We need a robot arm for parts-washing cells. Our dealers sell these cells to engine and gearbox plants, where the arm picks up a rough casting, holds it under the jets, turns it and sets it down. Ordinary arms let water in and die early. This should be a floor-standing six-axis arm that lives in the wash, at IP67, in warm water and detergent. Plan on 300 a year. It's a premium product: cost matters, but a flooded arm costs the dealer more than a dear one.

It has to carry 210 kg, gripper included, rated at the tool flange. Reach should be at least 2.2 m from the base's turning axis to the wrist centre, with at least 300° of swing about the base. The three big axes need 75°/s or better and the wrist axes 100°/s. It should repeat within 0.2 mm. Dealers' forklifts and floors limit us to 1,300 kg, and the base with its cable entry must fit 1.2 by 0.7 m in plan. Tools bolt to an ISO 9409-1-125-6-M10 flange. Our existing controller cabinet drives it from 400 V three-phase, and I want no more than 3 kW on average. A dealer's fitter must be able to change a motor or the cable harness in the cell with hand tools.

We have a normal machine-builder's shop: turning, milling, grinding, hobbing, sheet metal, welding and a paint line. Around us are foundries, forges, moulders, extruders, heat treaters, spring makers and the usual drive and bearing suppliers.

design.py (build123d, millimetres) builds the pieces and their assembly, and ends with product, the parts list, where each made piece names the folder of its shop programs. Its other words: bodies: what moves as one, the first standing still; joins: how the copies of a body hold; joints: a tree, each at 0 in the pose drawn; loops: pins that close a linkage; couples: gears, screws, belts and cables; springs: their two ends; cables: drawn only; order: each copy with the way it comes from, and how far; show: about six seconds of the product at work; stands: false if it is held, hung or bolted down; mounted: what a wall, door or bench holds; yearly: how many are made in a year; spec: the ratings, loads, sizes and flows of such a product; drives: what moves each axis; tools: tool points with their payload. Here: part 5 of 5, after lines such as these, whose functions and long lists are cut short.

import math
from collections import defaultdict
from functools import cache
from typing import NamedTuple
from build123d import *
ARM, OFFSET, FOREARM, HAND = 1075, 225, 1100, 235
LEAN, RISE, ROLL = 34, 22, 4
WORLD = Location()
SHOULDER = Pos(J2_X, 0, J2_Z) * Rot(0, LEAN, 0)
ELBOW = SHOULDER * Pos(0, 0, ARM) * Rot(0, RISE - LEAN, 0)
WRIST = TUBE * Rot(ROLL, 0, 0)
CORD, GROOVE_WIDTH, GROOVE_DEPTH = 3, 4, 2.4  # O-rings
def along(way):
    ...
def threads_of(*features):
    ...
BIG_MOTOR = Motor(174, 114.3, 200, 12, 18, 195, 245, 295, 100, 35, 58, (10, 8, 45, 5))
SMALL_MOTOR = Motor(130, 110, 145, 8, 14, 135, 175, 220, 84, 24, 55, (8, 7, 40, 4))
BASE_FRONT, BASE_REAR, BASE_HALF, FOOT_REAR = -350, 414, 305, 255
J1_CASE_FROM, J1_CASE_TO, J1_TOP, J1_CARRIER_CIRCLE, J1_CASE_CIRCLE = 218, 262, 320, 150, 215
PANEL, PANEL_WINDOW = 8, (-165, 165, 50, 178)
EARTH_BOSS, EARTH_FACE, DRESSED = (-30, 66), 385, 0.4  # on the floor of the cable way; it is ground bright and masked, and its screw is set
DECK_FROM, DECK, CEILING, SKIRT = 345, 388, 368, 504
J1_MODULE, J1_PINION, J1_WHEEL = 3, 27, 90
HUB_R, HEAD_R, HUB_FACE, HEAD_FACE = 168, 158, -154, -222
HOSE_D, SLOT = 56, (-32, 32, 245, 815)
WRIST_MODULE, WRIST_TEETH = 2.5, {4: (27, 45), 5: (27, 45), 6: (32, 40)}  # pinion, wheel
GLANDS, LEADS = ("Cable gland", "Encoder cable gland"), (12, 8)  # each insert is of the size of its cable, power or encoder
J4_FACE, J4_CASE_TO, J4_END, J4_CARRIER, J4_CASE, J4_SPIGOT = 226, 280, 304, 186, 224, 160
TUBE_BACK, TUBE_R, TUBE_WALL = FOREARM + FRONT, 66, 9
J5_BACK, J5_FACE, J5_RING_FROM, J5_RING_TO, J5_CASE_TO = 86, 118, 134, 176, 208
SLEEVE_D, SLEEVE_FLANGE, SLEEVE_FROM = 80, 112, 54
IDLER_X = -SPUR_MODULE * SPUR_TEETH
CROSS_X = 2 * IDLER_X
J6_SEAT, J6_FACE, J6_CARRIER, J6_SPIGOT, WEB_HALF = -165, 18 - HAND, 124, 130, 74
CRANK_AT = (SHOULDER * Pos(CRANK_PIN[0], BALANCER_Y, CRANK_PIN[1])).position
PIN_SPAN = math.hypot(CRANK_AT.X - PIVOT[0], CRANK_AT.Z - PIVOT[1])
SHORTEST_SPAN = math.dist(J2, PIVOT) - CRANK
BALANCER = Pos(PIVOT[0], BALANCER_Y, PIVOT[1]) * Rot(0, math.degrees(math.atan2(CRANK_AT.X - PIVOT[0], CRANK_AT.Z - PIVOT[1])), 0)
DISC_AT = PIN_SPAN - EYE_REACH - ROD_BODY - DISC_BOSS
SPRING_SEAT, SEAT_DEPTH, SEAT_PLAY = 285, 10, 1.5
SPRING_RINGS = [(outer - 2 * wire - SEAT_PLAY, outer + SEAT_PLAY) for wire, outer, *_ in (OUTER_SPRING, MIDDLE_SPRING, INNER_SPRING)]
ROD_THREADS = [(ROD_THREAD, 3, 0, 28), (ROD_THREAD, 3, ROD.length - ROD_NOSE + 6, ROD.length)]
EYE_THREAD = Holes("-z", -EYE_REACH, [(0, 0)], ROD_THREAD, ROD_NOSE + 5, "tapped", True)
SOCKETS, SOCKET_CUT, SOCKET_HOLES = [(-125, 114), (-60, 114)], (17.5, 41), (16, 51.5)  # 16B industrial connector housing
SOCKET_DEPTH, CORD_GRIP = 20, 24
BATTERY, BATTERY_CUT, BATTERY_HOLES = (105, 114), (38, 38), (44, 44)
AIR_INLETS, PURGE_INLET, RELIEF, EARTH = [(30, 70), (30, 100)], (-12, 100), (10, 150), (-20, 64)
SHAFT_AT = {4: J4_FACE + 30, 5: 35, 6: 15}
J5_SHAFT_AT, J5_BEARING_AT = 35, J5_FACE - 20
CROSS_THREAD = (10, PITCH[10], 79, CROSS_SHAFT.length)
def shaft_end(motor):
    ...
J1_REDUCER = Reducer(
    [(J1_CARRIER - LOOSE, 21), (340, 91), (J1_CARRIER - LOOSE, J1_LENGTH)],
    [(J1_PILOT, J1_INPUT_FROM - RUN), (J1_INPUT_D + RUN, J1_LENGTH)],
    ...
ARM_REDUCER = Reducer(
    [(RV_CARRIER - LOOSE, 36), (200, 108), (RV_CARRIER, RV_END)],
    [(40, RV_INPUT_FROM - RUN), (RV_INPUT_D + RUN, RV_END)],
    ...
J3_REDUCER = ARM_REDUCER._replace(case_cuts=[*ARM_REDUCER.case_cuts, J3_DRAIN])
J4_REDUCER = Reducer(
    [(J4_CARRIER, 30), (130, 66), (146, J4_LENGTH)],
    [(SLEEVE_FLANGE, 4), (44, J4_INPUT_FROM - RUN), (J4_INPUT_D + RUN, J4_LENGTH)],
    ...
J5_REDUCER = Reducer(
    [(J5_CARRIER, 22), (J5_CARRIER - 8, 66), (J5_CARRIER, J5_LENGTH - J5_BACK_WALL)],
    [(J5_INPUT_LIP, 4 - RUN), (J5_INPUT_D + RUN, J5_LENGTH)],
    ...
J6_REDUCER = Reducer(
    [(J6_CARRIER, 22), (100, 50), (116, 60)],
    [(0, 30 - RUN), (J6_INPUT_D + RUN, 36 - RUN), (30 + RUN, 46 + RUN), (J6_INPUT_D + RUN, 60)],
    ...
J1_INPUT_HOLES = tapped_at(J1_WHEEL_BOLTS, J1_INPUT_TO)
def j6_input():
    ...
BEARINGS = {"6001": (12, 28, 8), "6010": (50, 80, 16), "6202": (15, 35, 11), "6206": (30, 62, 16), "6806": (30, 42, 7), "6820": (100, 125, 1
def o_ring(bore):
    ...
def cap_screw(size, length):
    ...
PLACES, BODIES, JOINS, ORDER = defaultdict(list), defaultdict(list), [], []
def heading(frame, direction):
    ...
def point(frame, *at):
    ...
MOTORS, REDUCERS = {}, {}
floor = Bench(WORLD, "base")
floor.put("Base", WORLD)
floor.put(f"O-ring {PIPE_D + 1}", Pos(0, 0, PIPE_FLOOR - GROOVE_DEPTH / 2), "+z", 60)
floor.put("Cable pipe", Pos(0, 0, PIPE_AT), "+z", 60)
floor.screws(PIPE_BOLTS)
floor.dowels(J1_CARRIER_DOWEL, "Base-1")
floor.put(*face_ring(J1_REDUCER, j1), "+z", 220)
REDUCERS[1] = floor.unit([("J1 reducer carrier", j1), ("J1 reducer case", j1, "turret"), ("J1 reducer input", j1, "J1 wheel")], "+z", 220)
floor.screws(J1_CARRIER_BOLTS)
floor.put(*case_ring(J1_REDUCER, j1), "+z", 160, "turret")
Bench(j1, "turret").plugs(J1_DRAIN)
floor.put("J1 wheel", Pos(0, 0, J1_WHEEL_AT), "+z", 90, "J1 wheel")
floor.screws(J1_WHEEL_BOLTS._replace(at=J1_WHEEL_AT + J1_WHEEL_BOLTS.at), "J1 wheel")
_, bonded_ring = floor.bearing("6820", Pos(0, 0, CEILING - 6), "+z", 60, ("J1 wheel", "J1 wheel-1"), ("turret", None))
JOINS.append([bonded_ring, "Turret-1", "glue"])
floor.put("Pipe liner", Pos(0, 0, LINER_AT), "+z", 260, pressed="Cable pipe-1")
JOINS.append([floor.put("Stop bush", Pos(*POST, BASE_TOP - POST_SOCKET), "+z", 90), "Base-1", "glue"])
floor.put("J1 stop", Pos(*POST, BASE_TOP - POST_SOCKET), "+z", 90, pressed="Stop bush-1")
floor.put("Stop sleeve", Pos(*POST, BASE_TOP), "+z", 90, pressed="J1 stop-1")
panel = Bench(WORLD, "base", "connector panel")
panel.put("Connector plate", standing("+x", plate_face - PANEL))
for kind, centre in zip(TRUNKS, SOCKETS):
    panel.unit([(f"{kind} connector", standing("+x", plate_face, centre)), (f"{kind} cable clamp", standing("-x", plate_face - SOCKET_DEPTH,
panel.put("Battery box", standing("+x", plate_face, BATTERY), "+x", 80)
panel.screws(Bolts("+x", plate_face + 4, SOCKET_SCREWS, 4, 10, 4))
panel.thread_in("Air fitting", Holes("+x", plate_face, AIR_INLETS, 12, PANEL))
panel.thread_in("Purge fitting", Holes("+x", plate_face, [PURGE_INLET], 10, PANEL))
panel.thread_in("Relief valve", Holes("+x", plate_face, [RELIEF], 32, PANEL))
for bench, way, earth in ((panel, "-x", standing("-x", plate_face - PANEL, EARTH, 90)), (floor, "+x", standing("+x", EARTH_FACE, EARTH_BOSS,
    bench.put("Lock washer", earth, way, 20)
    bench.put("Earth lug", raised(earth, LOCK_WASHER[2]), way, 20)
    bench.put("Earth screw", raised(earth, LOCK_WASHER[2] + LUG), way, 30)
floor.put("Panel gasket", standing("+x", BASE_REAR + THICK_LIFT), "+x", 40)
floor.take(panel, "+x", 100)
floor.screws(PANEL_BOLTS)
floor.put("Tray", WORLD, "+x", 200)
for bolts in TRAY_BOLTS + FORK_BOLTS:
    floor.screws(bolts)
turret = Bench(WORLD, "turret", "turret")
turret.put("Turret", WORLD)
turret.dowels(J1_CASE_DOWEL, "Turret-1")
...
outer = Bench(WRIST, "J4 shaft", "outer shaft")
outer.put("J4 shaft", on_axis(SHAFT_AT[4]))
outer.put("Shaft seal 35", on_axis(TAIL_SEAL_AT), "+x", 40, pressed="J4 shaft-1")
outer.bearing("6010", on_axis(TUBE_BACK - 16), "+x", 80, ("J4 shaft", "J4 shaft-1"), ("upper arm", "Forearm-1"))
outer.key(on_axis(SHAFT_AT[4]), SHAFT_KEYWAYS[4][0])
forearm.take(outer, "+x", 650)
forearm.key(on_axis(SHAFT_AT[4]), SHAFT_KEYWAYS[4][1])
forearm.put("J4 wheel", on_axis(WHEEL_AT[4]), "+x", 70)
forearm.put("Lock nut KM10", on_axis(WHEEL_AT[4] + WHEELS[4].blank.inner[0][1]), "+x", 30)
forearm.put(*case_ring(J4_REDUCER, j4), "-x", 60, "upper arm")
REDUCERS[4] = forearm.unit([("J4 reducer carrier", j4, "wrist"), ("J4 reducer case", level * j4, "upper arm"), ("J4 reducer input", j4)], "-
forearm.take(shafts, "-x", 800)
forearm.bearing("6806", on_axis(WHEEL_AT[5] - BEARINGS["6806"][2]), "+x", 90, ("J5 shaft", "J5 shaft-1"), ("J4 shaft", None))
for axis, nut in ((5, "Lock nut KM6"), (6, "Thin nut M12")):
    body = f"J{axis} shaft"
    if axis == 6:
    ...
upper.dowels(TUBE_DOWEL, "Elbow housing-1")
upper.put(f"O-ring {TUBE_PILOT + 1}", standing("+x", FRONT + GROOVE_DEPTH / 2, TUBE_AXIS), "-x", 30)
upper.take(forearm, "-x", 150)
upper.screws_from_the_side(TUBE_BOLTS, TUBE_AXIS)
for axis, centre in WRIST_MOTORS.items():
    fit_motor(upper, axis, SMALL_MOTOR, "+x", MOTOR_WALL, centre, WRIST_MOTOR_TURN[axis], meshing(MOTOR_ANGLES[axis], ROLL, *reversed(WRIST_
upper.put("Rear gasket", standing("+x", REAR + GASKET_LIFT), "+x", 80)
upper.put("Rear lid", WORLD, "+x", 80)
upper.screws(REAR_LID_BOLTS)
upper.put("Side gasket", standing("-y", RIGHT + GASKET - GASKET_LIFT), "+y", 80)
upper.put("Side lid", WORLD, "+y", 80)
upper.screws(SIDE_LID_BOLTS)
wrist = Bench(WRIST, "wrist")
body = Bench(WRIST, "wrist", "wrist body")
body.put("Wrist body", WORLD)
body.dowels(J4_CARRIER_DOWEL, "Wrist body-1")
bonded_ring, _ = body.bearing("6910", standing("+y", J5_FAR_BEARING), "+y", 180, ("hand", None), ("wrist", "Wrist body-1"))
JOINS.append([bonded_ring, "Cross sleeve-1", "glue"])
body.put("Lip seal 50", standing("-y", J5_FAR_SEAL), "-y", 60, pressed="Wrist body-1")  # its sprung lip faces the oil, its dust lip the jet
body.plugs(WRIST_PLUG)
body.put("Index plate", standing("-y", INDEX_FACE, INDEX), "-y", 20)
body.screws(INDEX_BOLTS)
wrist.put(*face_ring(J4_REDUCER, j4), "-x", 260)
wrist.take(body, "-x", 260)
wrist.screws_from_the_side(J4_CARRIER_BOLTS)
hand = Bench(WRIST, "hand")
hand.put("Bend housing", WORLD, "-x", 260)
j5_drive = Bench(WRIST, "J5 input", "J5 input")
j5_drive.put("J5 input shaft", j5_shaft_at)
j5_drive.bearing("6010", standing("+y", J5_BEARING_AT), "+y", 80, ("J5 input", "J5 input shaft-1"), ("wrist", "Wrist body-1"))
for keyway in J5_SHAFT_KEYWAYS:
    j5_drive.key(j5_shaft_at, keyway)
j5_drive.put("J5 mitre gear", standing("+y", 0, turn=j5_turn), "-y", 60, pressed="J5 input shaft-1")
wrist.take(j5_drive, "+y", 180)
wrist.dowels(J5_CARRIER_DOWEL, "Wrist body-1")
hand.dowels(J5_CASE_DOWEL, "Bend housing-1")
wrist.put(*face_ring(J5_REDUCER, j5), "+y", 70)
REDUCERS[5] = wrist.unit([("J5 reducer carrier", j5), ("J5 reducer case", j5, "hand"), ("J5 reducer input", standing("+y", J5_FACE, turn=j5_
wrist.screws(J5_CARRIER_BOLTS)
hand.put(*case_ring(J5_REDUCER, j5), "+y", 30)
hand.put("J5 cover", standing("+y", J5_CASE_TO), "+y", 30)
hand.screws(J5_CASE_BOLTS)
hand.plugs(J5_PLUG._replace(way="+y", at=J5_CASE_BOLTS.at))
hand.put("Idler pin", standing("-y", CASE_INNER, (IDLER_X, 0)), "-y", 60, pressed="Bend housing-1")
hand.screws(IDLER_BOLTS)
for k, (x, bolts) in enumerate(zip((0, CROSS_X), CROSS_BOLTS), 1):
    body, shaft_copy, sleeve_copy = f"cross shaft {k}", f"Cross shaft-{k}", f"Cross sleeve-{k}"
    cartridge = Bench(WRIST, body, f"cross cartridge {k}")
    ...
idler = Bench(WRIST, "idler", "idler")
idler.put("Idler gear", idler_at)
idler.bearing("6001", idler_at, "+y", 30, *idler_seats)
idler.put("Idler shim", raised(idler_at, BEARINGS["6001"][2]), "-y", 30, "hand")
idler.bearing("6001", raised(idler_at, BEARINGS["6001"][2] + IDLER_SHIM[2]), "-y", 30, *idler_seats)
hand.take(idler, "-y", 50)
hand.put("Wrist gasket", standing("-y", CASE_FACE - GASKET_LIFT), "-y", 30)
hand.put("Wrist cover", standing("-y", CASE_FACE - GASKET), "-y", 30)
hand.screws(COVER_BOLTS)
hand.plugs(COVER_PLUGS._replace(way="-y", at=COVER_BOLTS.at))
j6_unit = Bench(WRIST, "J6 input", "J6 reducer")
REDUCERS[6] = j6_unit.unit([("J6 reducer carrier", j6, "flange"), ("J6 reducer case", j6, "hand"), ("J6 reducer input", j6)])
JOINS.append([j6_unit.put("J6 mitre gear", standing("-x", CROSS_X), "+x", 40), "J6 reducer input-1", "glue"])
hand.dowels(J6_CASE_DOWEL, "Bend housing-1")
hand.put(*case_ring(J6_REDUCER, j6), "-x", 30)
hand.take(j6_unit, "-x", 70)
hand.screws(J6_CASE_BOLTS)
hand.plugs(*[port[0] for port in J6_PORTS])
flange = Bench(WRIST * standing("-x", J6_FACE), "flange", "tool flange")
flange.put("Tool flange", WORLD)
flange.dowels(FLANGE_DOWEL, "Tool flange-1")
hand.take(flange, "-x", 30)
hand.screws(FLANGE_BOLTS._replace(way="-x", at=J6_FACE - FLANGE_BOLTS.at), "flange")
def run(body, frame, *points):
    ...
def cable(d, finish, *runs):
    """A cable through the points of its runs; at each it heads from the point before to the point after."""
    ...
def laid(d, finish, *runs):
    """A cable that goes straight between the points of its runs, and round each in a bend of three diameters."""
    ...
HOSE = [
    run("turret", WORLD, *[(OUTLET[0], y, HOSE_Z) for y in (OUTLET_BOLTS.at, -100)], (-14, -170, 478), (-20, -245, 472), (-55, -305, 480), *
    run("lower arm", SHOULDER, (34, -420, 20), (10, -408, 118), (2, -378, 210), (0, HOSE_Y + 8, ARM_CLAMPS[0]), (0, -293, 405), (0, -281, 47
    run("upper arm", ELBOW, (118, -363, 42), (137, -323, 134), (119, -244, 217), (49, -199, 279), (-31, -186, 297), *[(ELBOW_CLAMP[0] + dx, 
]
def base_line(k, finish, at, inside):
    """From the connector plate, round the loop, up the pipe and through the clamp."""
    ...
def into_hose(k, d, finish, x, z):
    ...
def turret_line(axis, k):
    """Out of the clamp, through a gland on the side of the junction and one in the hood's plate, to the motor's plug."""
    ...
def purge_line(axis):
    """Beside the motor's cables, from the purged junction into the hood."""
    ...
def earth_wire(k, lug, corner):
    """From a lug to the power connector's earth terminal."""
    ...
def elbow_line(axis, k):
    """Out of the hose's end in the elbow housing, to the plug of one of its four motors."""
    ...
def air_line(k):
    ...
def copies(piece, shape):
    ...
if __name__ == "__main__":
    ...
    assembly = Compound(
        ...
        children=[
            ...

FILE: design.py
            *copies("J6 reducer input", j6_input()),  # J6 reducer input
            *copies("O-ring 131", o_ring(131)),  # O-ring 131
            *copies("Screw M4x10", cap_screw(4, 10)),  # Screw M4x10
            *copies("Screw M4x14", cap_screw(4, 14)),  # Screw M4x14
            *copies("Screw M5x12", cap_screw(5, 12)),  # Screw M5x12
            *copies("Screw M6x12", cap_screw(6, 12)),  # Screw M6x12
            *copies("Screw M6x16", cap_screw(6, 16)),  # Screw M6x16
            *copies("Screw M6x20", cap_screw(6, 20)),  # Screw M6x20
            *copies("Screw M6x25", cap_screw(6, 25)),  # Screw M6x25
            *copies("Screw M6x60", cap_screw(6, 60)),  # Screw M6x60
            *copies("Screw M8x10", cap_screw(8, 10)),  # Screw M8x10
            *copies("Screw M8x20", cap_screw(8, 20)),  # Screw M8x20
            *copies("Screw M8x25", cap_screw(8, 25)),  # Screw M8x25
            *copies("Screw M8x30", cap_screw(8, 30)),  # Screw M8x30
            *copies("Screw M8x50", cap_screw(8, 50)),  # Screw M8x50
            *copies("Screw M8x60", cap_screw(8, 60)),  # Screw M8x60
            *copies("Screw M10x12", cap_screw(10, 12)),  # Screw M10x12
            *copies("Screw M10x20", cap_screw(10, 20)),  # Screw M10x20
            *copies("Screw M10x35", cap_screw(10, 35)),  # Screw M10x35
            *copies("Screw M10x60", cap_screw(10, 60)),  # Screw M10x60
            *copies("Screw M10x90", cap_screw(10, 90)),  # Screw M10x90
            *copies("Screw M12x16", cap_screw(12, 16)),  # Screw M12x16
            *copies("Screw M12x40", cap_screw(12, 40)),  # Screw M12x40
            *copies("Screw M12x50", cap_screw(12, 50)),  # Screw M12x50
            *copies("Screw M12x55", cap_screw(12, 55)),  # Screw M12x55
            *copies("Screw M12x95", cap_screw(12, 95)),  # Screw M12x95
            *copies("Screw M16x120", cap_screw(16, 120)),  # Screw M16x120
        ]
    )

# ---------------------------------------------------------------- the product
YELLOW, BLACK, BRIGHT, BLACKENED = "#f8d200 paint", "#262626 paint", "steel", "blackened steel"
IRON, DUCTILE, ALLOY, PIN_STEEL, SHAFT_STEEL, PLATE_STEEL = "cast iron", "ductile iron", "aluminium A356", "case-hardening steel 16MnCr5", "alloy steel 42CrMo4", "mild steel S235"
# The foundry delivers the A356 castings solution-treated and aged to T6
MADE = [
    (IRON, BLACK, ["Base"]),
    (IRON, YELLOW, ["Balancer shell", "Balancer plate"]),
    (DUCTILE, YELLOW, ["Turret", "Lower arm", "Rod eye"]),
    (ALLOY, YELLOW, ["Elbow housing", "Forearm", "Wrist body", "Bend housing", "Motor hood", "Side lid", "Rear lid"]),
    (ALLOY, "#77777a paint", ["Junction"]),
    ("aluminium 6061-T6", YELLOW, ["Wrist cover"]),
    ("structural steel S355", BLACK, ["J1 stop"]),
    (SHAFT_STEEL, BLACK, ["Stop bush"]),
    ("acetal (POM)", "white plastic", ["Pipe liner"]),
    (PLATE_STEEL, "#77777a paint", ["Junction lid"]),
    (PLATE_STEEL, BLACK, ["Tray", "Connector plate"]),
    (PLATE_STEEL, YELLOW, ["Hose guard", "Hose clamp", "Hose bracket", "Balancer cap", "Gland plate", "J5 cover"]),
    (PLATE_STEEL, BRIGHT, ["Bearing retainer"]),
    (SHAFT_STEEL, BRIGHT, ["J1 wheel", "J1 pinion", "J4 wheel", "J5 wheel", "J6 wheel", "J4 pinion", "J5 pinion", "J6 pinion", "Cross gear", "Idler gear"]),
    (PIN_STEEL, BLACK, ["Pivot pin", "Crank pin"]),
    (SHAFT_STEEL, BRIGHT, ["J4 shaft", "J5 shaft", "J5 input shaft", "Cross shaft", "Idler pin"]),
    ("hardened shaft steel", BRIGHT, ["J6 shaft"]),
    (SHAFT_STEEL, "chrome", ["Balancer rod"]),
    ("steel C45", BRIGHT, ["Pinion sleeve"]),
    ("stainless steel 304", "stainless steel 304", ["Cross sleeve", "Index plate"]),
    ("steel C45", "nickel", ["Cable pipe"]),
    ("steel C45", BLACKENED, ["Tool flange", "Spring disc"]),
    ("phosphor bronze", "phosphor bronze", ["Rod bush", "Steady bush"]),
    ("spring steel", BLACKENED, ["Outer spring", "Middle spring", "Inner spring"]),
    ("rubber FKM", "black rubber", ["Panel gasket", "Hood gasket", "Hatch gasket", "Junction gasket", "Junction lid gasket", "Side gasket", "Rear gasket", "Wrist gasket"]),
    ("rubber NBR", "black rubber", ["Stop pad", "Rear stop pad"]),
]
PIECES = {name: {"folder": name.lower().replace(" ", "_"), "material": material, "finish": finish} for material, finish, names in MADE for name in names}


def thread(male, d, pitch, start, end):
    return {"male": male, "d": d, "pitch": pitch, "from": [0, 0, start], "to": [0, 0, end]}


def bought(name, what, finish, grams, material="steel", threads=()):
    PIECES[name] = {"bought": what, "finish": finish, "material": material, "grams": grams, **({"threads": list(threads)} if threads else {})}


PIECES["Balancer rod"]["threads"] = [thread(True, *row) for row in ROD_THREADS]
PIECES["Cross shaft"]["threads"] = [thread(True, *CROSS_THREAD)]
PIECES["Rod eye"]["threads"] = EYE_THREAD.threads()
for size, motor, what, grams in (
    ("Large", BIG_MOTOR, "AC servo motor 400 V 5.5 kW, 30 Nm at stall, to 4000 rpm, with shaft seal, thermal protector, 24 V brake of 35 Nm and absolute encoder", (15500, 7000, 6000, 500)),
    ("Small", SMALL_MOTOR, "AC servo motor 400 V 2.7 kW, 12 Nm at stall, to 4000 rpm, with shaft seal, thermal protector, 24 V brake of 12 Nm and absolute encoder", (7400, 3000, 2200, 400)),
):
    for part, finish, mass in zip(("stator", "rotor", "brake", "encoder"), (BLACK, BRIGHT, BLACK, "#c0281e plastic"), grams):
        bought(f"{size} motor {part}", what, finish, mass, threads=shaft_end(motor).threads() if part == "rotor" else ())
PIECES["J3 motor stator"] = PIECES["Large motor stator"]
RATIOS = {1: 57, 2: 210, 3: 190, 4: 90, 5: 90, 6: 85}
REDUCER_TORQUE = {1: 4900, 2: 5000, 3: 5000, 4: 1450, 5: 1450, 6: 860}
TILTING_MOMENT = {1: 20000, 2: 7000, 3: 7000, 4: 2900, 5: 2100, 6: 1700}  # N m, on the main bearings; twice that in an emergency stop
for axis, reducer, kind, finish, grams in (
    (1, J1_REDUCER, "hollow cycloidal", BLACK, (52000, 28000, 5000)),
    (2, ARM_REDUCER, "cycloidal", BLACK, (28000, 20000, 700)),
    (3, J3_REDUCER, "cycloidal", BLACK, (28000, 20000, 700)),
    (4, J4_REDUCER, "hollow cycloidal", BLACK, (8500, 7500, 700)),
    (5, J5_REDUCER, "cycloidal", YELLOW, (10200, 4500, 500)),
    (6, J6_REDUCER, "cycloidal", BLACK, (4000, 5500, 150)),
):
    name, what = f"J{axis}", f"{kind} reducer {RATIOS[axis]}:1, {REDUCER_TORQUE[axis]} Nm, with main bearings for {TILTING_MOMENT[axis]} Nm of tilt, and lip seal"
    bought(f"{name} reducer carrier", what, BLACK if name == "J6" else BRIGHT, grams[0], threads=threads_of(*reducer.carrier_cuts))
    bought(f"{name} reducer case", what, finish, grams[1], threads=threads_of(*reducer.case_cuts))
    bought(f"{name} reducer input", what, BRIGHT, grams[2], threads=J1_INPUT_HOLES.threads() if name == "J1" else ())
for number, grams in {"6010": 260, "6206": 200, "6806": 27, "6820": 310, "6910": 135}.items():
    for part, share in (("inner", 0.35), ("outer", 0.65)):
        bought(f"Bearing {number} {part} ring", "ball bearing {} {}x{}x{}".format(number, *BEARINGS[number]), BRIGHT, round(grams * share))
# The screws are of class 12.9; those in the wet are coated with zinc flake, black or bright, or painted over.
SCREW_FINISH = {**dict.fromkeys(("M4x10", "M8x10", "M10x12", "M10x20", "M10x35"), "zinc steel"), **dict.fromkeys(("M6x12", "M6x20", "M6x25", "M8x50"), YELLOW)}
for name in PLACES:
    kind, _, size = name.rpartition(" ")
    if kind == "Screw":
        PIECES[name] = {"bought": f"ISO4762 {size}", "finish": SCREW_FINISH.get(size, BLACKENED)}
    elif kind == "Oil plug":
        PIECES[name] = {"bought": f"ISO4026 {size}x{size[1:]}", "finish": "zinc steel"}
    elif kind == "O-ring":
        PIECES[name] = {"bought": f"ORING {size}x{CORD}", "material": "rubber FKM"}
    elif kind == "Dowel":
        PIECES[name] = {"bought": f"ISO2338 {size}"}
    elif kind == "Hard washer":
        PIECES[name] = {"bought": f"ISO7089 {size}", "finish": BLACKENED}
    elif kind.startswith("Bearing") and size == "ring" and name not in PIECES:
        PIECES[name] = {"bought": f"BEARING {name.split()[1]}"}
PIECES["Nut M24"], PIECES["Thin nut M10"], PIECES["Thin nut M12"] = {"bought": "ISO4032 M24"}, {"bought": "ISO4035 M10"}, {"bought": "ISO4035 M12"}
PIECES["Access plug"] = {"bought": "ISO4026 M24x20", "finish": "zinc steel"}
bought("J5 mitre gear", "hardened mitre gear m3.5 z20, bore 30 P7", BRIGHT, 390)
bought("J6 mitre gear", "hardened mitre gear m2.5 z18, bore 12 P7", BRIGHT, 130)
bought("Key 8x5", "parallel key DIN 6885-3 8x5x18", BRIGHT, 5)
bought("Key 4x4", "parallel key DIN 6885 4x4x14", BRIGHT, 2)
bought("Washer M8", "washer DIN 440 9x28x3", BRIGHT, 13)
bought("Washer M12", "washer DIN 440 13.5x44x4", BRIGHT, 43)
bought("Lock nut KM10", "lock nut DIN 981 KM10 M50x1.5", BRIGHT, 140, threads=[thread(False, 50, 1.5, 0, 11)])
bought("Lock nut KM6", "lock nut DIN 981 KM6 M30x1.5", BRIGHT, 43, threads=[thread(False, 30, 1.5, 0, 7)])
PIECES["Earth screw"] = {"bought": "ISO4762 M6x8", "finish": "zinc steel"}
bought("Lock washer", "toothed lock washer DIN 6797 6.4x11x0.7", "zinc steel", 0.4)
bought("Earth lug", "earth ring lug M6 for 6 mm2", "tin", 2, "copper")
bought("Needle bearing", "sealed needle bearing HK4020-2RS 40x47x20", BRIGHT, 48)
bought("Nose needle bearing", "needle bearing HK1512 15x21x12", BRIGHT, 11)
bought("Tail needle bearing", "sealed needle bearing HK1514-RS 15x21x14", BRIGHT, 12)
bought("Thrust washer", "thrust washer 15x26x1.6", "phosphor bronze", 5, "phosphor bronze")
bought("Idler shim", "shim ring 12x16x2", BRIGHT, 1.4)
bought("Thrust bearing", "axial needle bearing AXK1528 with washer AS1528, 15x28x3", BRIGHT, 7)
bought("Mitre shim", "shim ring DIN 988 12x18x2", BRIGHT, 2)
bought("Pivot shim", "thrust washer 40x60x1.8", "phosphor bronze", 25, "phosphor bronze")
bought("Hose grommet", "rubber grommet sleeve 56x68x26", "black rubber", 55, "rubber FKM")
bought("Conduit fitting", "flanged conduit fitting IP68 for corrugated conduit NW48", "#77777a plastic", 70, "PA6")
bought("Harness clamp", "pipe clamp DIN 3015 group 6 with a rubber insert for four lines", "black plastic", 130, "PA6")
bought("Stop sleeve", "polyurethane buffer sleeve 44x65x75, 92 Shore A", "black rubber", 155, "TPU")
bought("Lip seal 55", "rotary lip seal 55x72x8", "black rubber", 20, "rubber FKM")
bought("Lip seal 35", "rotary lip seal 35x62x8", "black rubber", 24, "rubber FKM")
bought("Shaft seal 35", "narrow lip seal G 35x42x4", "black rubber", 3, "rubber FKM")
bought("Lip seal 40", "wiper lip seal 40x50x7", "black rubber", 9, "rubber FKM")
bought("Lip seal 85", "rotary lip seal 85x110x12", "black rubber", 60, "rubber FKM")
bought("Lip seal 50", "rotary lip seal 50x72x5 with dust lip", "black rubber", 16, "rubber FKM")
for name, d in zip(GLANDS, LEADS):
    bought(name, f"cable gland M32x1.5 IP68 with a split insert that seals on {d} mm, for leads with plugs", "nickel", 95, "brass", [thread(True, 32, 1.5, 0, -8)])
bought("Air fitting", "bulkhead push-in air fitting M12 for 8 mm tube on both sides", "nickel", 20, "brass", [thread(True, 12, 1.75, 0, -8)])
bought("Purge fitting", "push-in air fitting M10 for 6 mm tube, with an orifice of 1", "nickel", 14, "brass", [thread(True, 10, 1.5, 0, -8)])
bought("Relief valve", "enclosure pressure relief valve M32x1.5 IP67, opens at 0.2 bar, bore 24", "stainless steel 304", 85, "stainless steel 304", [thread(True, 32, 1.5, 0, -8)])
for kind, poles, grams in (("Power", "40 poles 500 V 16 A, for motors and brakes", 350), ("Signal", "72 poles 50 V, for encoders", 320)):
    for part, mass in (("connector", grams), ("cable clamp", 20)):
        bought(f"{kind} {part}", f"industrial connector 16B IP67 with cord grip, {poles}", "grey paint", mass, "aluminium")
bought("Battery box", "sealed battery box 6 V with four alkaline D cells and a 1 A fuse, for the encoders", "black plastic", 700, "ABS")


def hinge(name, on, moves, frame, at, way, limits=None):
    return {"name": name, "type": "hinge", "on": on, "moves": moves, "at": point(frame, *at), "axis": heading(frame, along(way)), **({"range": limits} if limits else {})}


def gears(follows, drive, ratio, *between):
    return {"follows": follows, "drive": drive, "ratio": ratio, "between": list(between)}


def reduction(follows, axis, output):
    return {**gears(follows, f"J{axis}", RATIOS[axis], REDUCERS[axis][2], REDUCERS[axis][output]), "unit": True}


# Rated torque is the motor's, times the ratio, at 0.8 for the reducer and 0.98 for each mesh before it, and no more than the reducer's own; the peak is 2.5 times that.
def drive(axis, newton_metres, stage, meshes, speed, coupled=None):
    rated = min(math.floor(newton_metres * stage * RATIOS[axis] * 0.8 * 0.98**meshes), REDUCER_TORQUE[axis])
    return {"joint": f"J{axis}", "by": MOTORS[axis][0][:2], "rated": rated, "peak": 2.5 * rated, "speed": speed, "brake": True, **({"with": coupled} if coupled else {})}


J1_STAGE, WRIST_STAGE = J1_WHEEL / J1_PINION, {axis: wheel / pinion for axis, (pinion, wheel) in WRIST_TEETH.items()}
STROKE = 211  # J2 ends it both ways; unpinned, the disc stops on the shell's rear wall
product = {
    "name": "Six-axis wash-down robot, 210 kg payload",
    "yearly": 300,
    "pieces": PIECES,
    "bodies": BODIES,
    "joins": JOINS,
    "joints": [
        hinge("J1", "base", "turret", WORLD, (0, 0, J1_CASE_TO), "+z", [-165, 165]),
        hinge("J2", "turret", "lower arm", SHOULDER, (0, HUB_FACE, 0), "+y", [-76 - LEAN, 65 - LEAN]),
        hinge("J3", "lower arm", "upper arm", ELBOW, (0, HEAD_FACE, 0), "+y", [-73, 160]),
        hinge("J4", "upper arm", "wrist", WRIST, (J4_CASE_TO, 0, 0), "+x", [-360 - ROLL, 360 - ROLL]),
        hinge("J5", "wrist", "hand", WRIST, (0, J5_RING_TO, 0), "+y", [-125, 125]),
        hinge("J6", "hand", "flange", WRIST, (J6_SEAT - 20, 0, 0), "-x", [-360, 360]),
        hinge("balancer pivot", "turret", "balancer", BALANCER, (0, 0, 0), "+y"),
        {"name": "balancer stroke", "type": "slide", "on": "balancer", "moves": "balancer rod", "at": point(BALANCER, 0, 0, SPRING_SEAT), "axis": heading(BALANCER, (0, 0, 1)), "range": [SHORTEST_SPAN - PIN_SPAN - 1, SHORTEST_SPAN - PIN_SPAN + STROKE]},
        hinge("J1 wheel", "turret", "J1 wheel", WORLD, (0, 0, CEILING), "+z"),
        *[hinge(f"J{axis} rotor", "turret" if axis < 3 else "upper arm", f"J{axis} rotor", mount, (0, 0, 10), "+z") for axis, (_, mount) in MOTORS.items()],
        hinge("J4 shaft", "upper arm", "J4 shaft", WRIST, (TUBE_BACK - 8, 0, 0), "+x"),
        hinge("J5 shaft", "wrist", "J5 shaft", WRIST, (SLEEVE_FROM + 10, 0, 0), "+x"),
        hinge("J6 shaft", "J5 shaft", "J6 shaft", WRIST, (SHAFT_AT[5] + 2, 0, 0), "+x"),
        hinge("J5 input", "wrist", "J5 input", WRIST, (0, J5_BEARING_AT + 8, 0), "+y"),
        *[hinge(name, "hand", name, WRIST, (x, y, 0), "-y") for name, x, y in (("cross shaft 1", 0, -55), ("idler", IDLER_X, -89), ("cross shaft 2", CROSS_X, -55))],
        hinge("J6 input", "hand", "J6 input", WRIST, (J6_SEAT + 12, 0, 0), "-x"),
    ],
    "loops": [{"between": ["balancer rod", "lower arm"], "at": list(CRANK_AT), "axis": [0, 1, 0]}],
    "springs": [{"copy": spring, "from": ["balancer rod", point(BALANCER, 0, 0, DISC_AT)], "to": ["balancer", point(BALANCER, 0, 0, SPRING_SEAT)]} for spring in SPRINGS],
    # The wrist is coupled: J4 carries the J5 and J6 shafts round and J5 turns the cross shaft, so the controller turns those motors along.
    "couples": [
        reduction("J1 wheel", 1, 0),
        gears("J1 rotor", "J1 wheel", -J1_STAGE, "J1 pinion-1", "J1 wheel-1"),
        reduction("J2 rotor", 2, 0),
        reduction("J3 rotor", 3, 0),
        reduction("J4 shaft", 4, 0),
        reduction("J5 input", 5, 1),
        gears("J5 shaft", "J5 input", -1, "J5 mitre gear-1", "J5 mitre gear-2"),
        reduction("J6 input", 6, 0),
        gears("cross shaft 2", "J6 input", -1, "J6 mitre gear-3", "J6 mitre gear-4"),
        gears("idler", "cross shaft 2", -1, "Idler gear-1", "Cross gear-2"),
        gears("cross shaft 1", "idler", -1, "Cross gear-1", "Idler gear-1"),
        gears("J6 shaft", "cross shaft 1", -1, "J6 mitre gear-1", "J6 mitre gear-2"),
        *[gears(f"J{axis} rotor", f"J{axis} shaft", -WRIST_STAGE[axis], f"J{axis} pinion-1", f"J{axis} wheel-1") for axis in (4, 5, 6)],
    ],
    "drives": [drive(1, 30, J1_STAGE, 1, 95), drive(2, 30, 1, 0, 85), drive(3, 30, 1, 0, 95), drive(4, 12, WRIST_STAGE[4], 1, 120), drive(5, 12, WRIST_STAGE[5], 2, 120, "J4"), drive(6, 12, WRIST_STAGE[6], 5, 190, "J5")],
    "tools": [{"on": "Tool flange-1", "at": point(WRIST, -HAND, 0, 0), "payload_kg": 210}],

    # The controller stands in a cabinet of its own, on three-phase 380 to 575 V, and its cables end at the connector plate.
    # Motor rails: six amplifier outputs, 400 V, behind the cabinet's breaker; 16 A, 40 A peak, each for J1 to J3, on two poles a phase;
    # 6.5 A, 16 A peak, for J4 to J6; through the power connector.
    # Earth: the base and the connector plate each have a stud with a toothed washer, and a wire of 6 mm2 to the power connector's earth terminal;
    # a core in each power cable earths the motor and the link under it.
    # Brake rail: 24 V, 6 A, from the brake output, in each motor's power cable. The stop circuit opens the contactors and this rail.
    # Encoder rail: 5 V, 2 A, with a serial line to each encoder, through the signal connector; the battery box backs it with 6 V.
    # Air: two user lines of 8 to the elbow's right wall, and the purge of 0.1 bar that keeps water out of base, hose, elbow housing and both hoods.
    # The purge has a port of its own, for a tube of 6, with an orifice. A relief valve at each end of the purged room holds it under 0.25 bar if a user line bursts at 6 bar.
    # The lines of J3 to J6 and of the user's air run on inside the grey hose, where they aren't drawn; those of J1 and J2 leave the junction by glands.
    "cables": [
        cable(HOSE_D, "#77777a rubber", *HOSE),
        *[base_line(k, "black rubber", at, SOCKET_DEPTH) for k, at in enumerate(SOCKETS)],
        *[base_line(k, "blue plastic", at, PANEL) for k, at in enumerate(AIR_INLETS, 2)],
        *[into_hose(k, *lead) for k, lead in enumerate([(12, "black rubber", 12, 2), (8, "black rubber", 8, 14), (8, "blue plastic", -10, 4), (8, "blue plastic", -4, 14)])],
        laid(5, "red plastic", run("base", WORLD, (365, *BATTERY), (325, *BATTERY), (325, 10, 120), (384, -40, 122), (405, SOCKETS[1][0] + 6, 140))),
        earth_wire(0, (BASE_REAR, EARTH[0] - 18, EARTH[1]), (408, 58)),
        earth_wire(1, (EARTH_FACE + 4, EARTH_BOSS[0] - 18, EARTH_BOSS[1]), (378, 66)),
        *[turret_line(axis, k) for axis in (1, 2) for k in (0, 1)],
        *[purge_line(axis) for axis in (1, 2)],
        *[elbow_line(axis, k) for axis in (3, 4, 5, 6) for k in (0, 1)],
        *[air_line(k) for k in (0, 1)],
    ],
    "order": ORDER,
    "show": [
        {"move": {"J1": -35, "J2": -60, "J3": 22, "J5": -74}, "seconds": 1.2},
        {"move": {"J1": 45, "J2": -25, "J3": 8, "J5": -95, "J6": -200}, "seconds": 1.3},
        {"move": {"J2": -72, "J3": 28, "J5": -68}, "seconds": 0.9},
        {"move": {"J4": 70, "J5": -40, "J6": 200}, "seconds": 1.2},
        {"move": {"J4": -70, "J6": -100}, "seconds": 1.2},
        {"move": {"J1": 0, "J2": 0, "J3": 0, "J4": 0, "J5": 0, "J6": 0}, "seconds": 1.2},
    ],
    "stands": False,
    "mounted": ["Base-1"],
    "spec": {"grams": 1180000, "ip": 67, "volts": 400, "watts": 3000, "mates": [["Tool flange-1", "PCD 125"]], "loads": [{"on": "Tool flange-1", "newtons": 2060, "way": [0, 0, -1]}]},
}
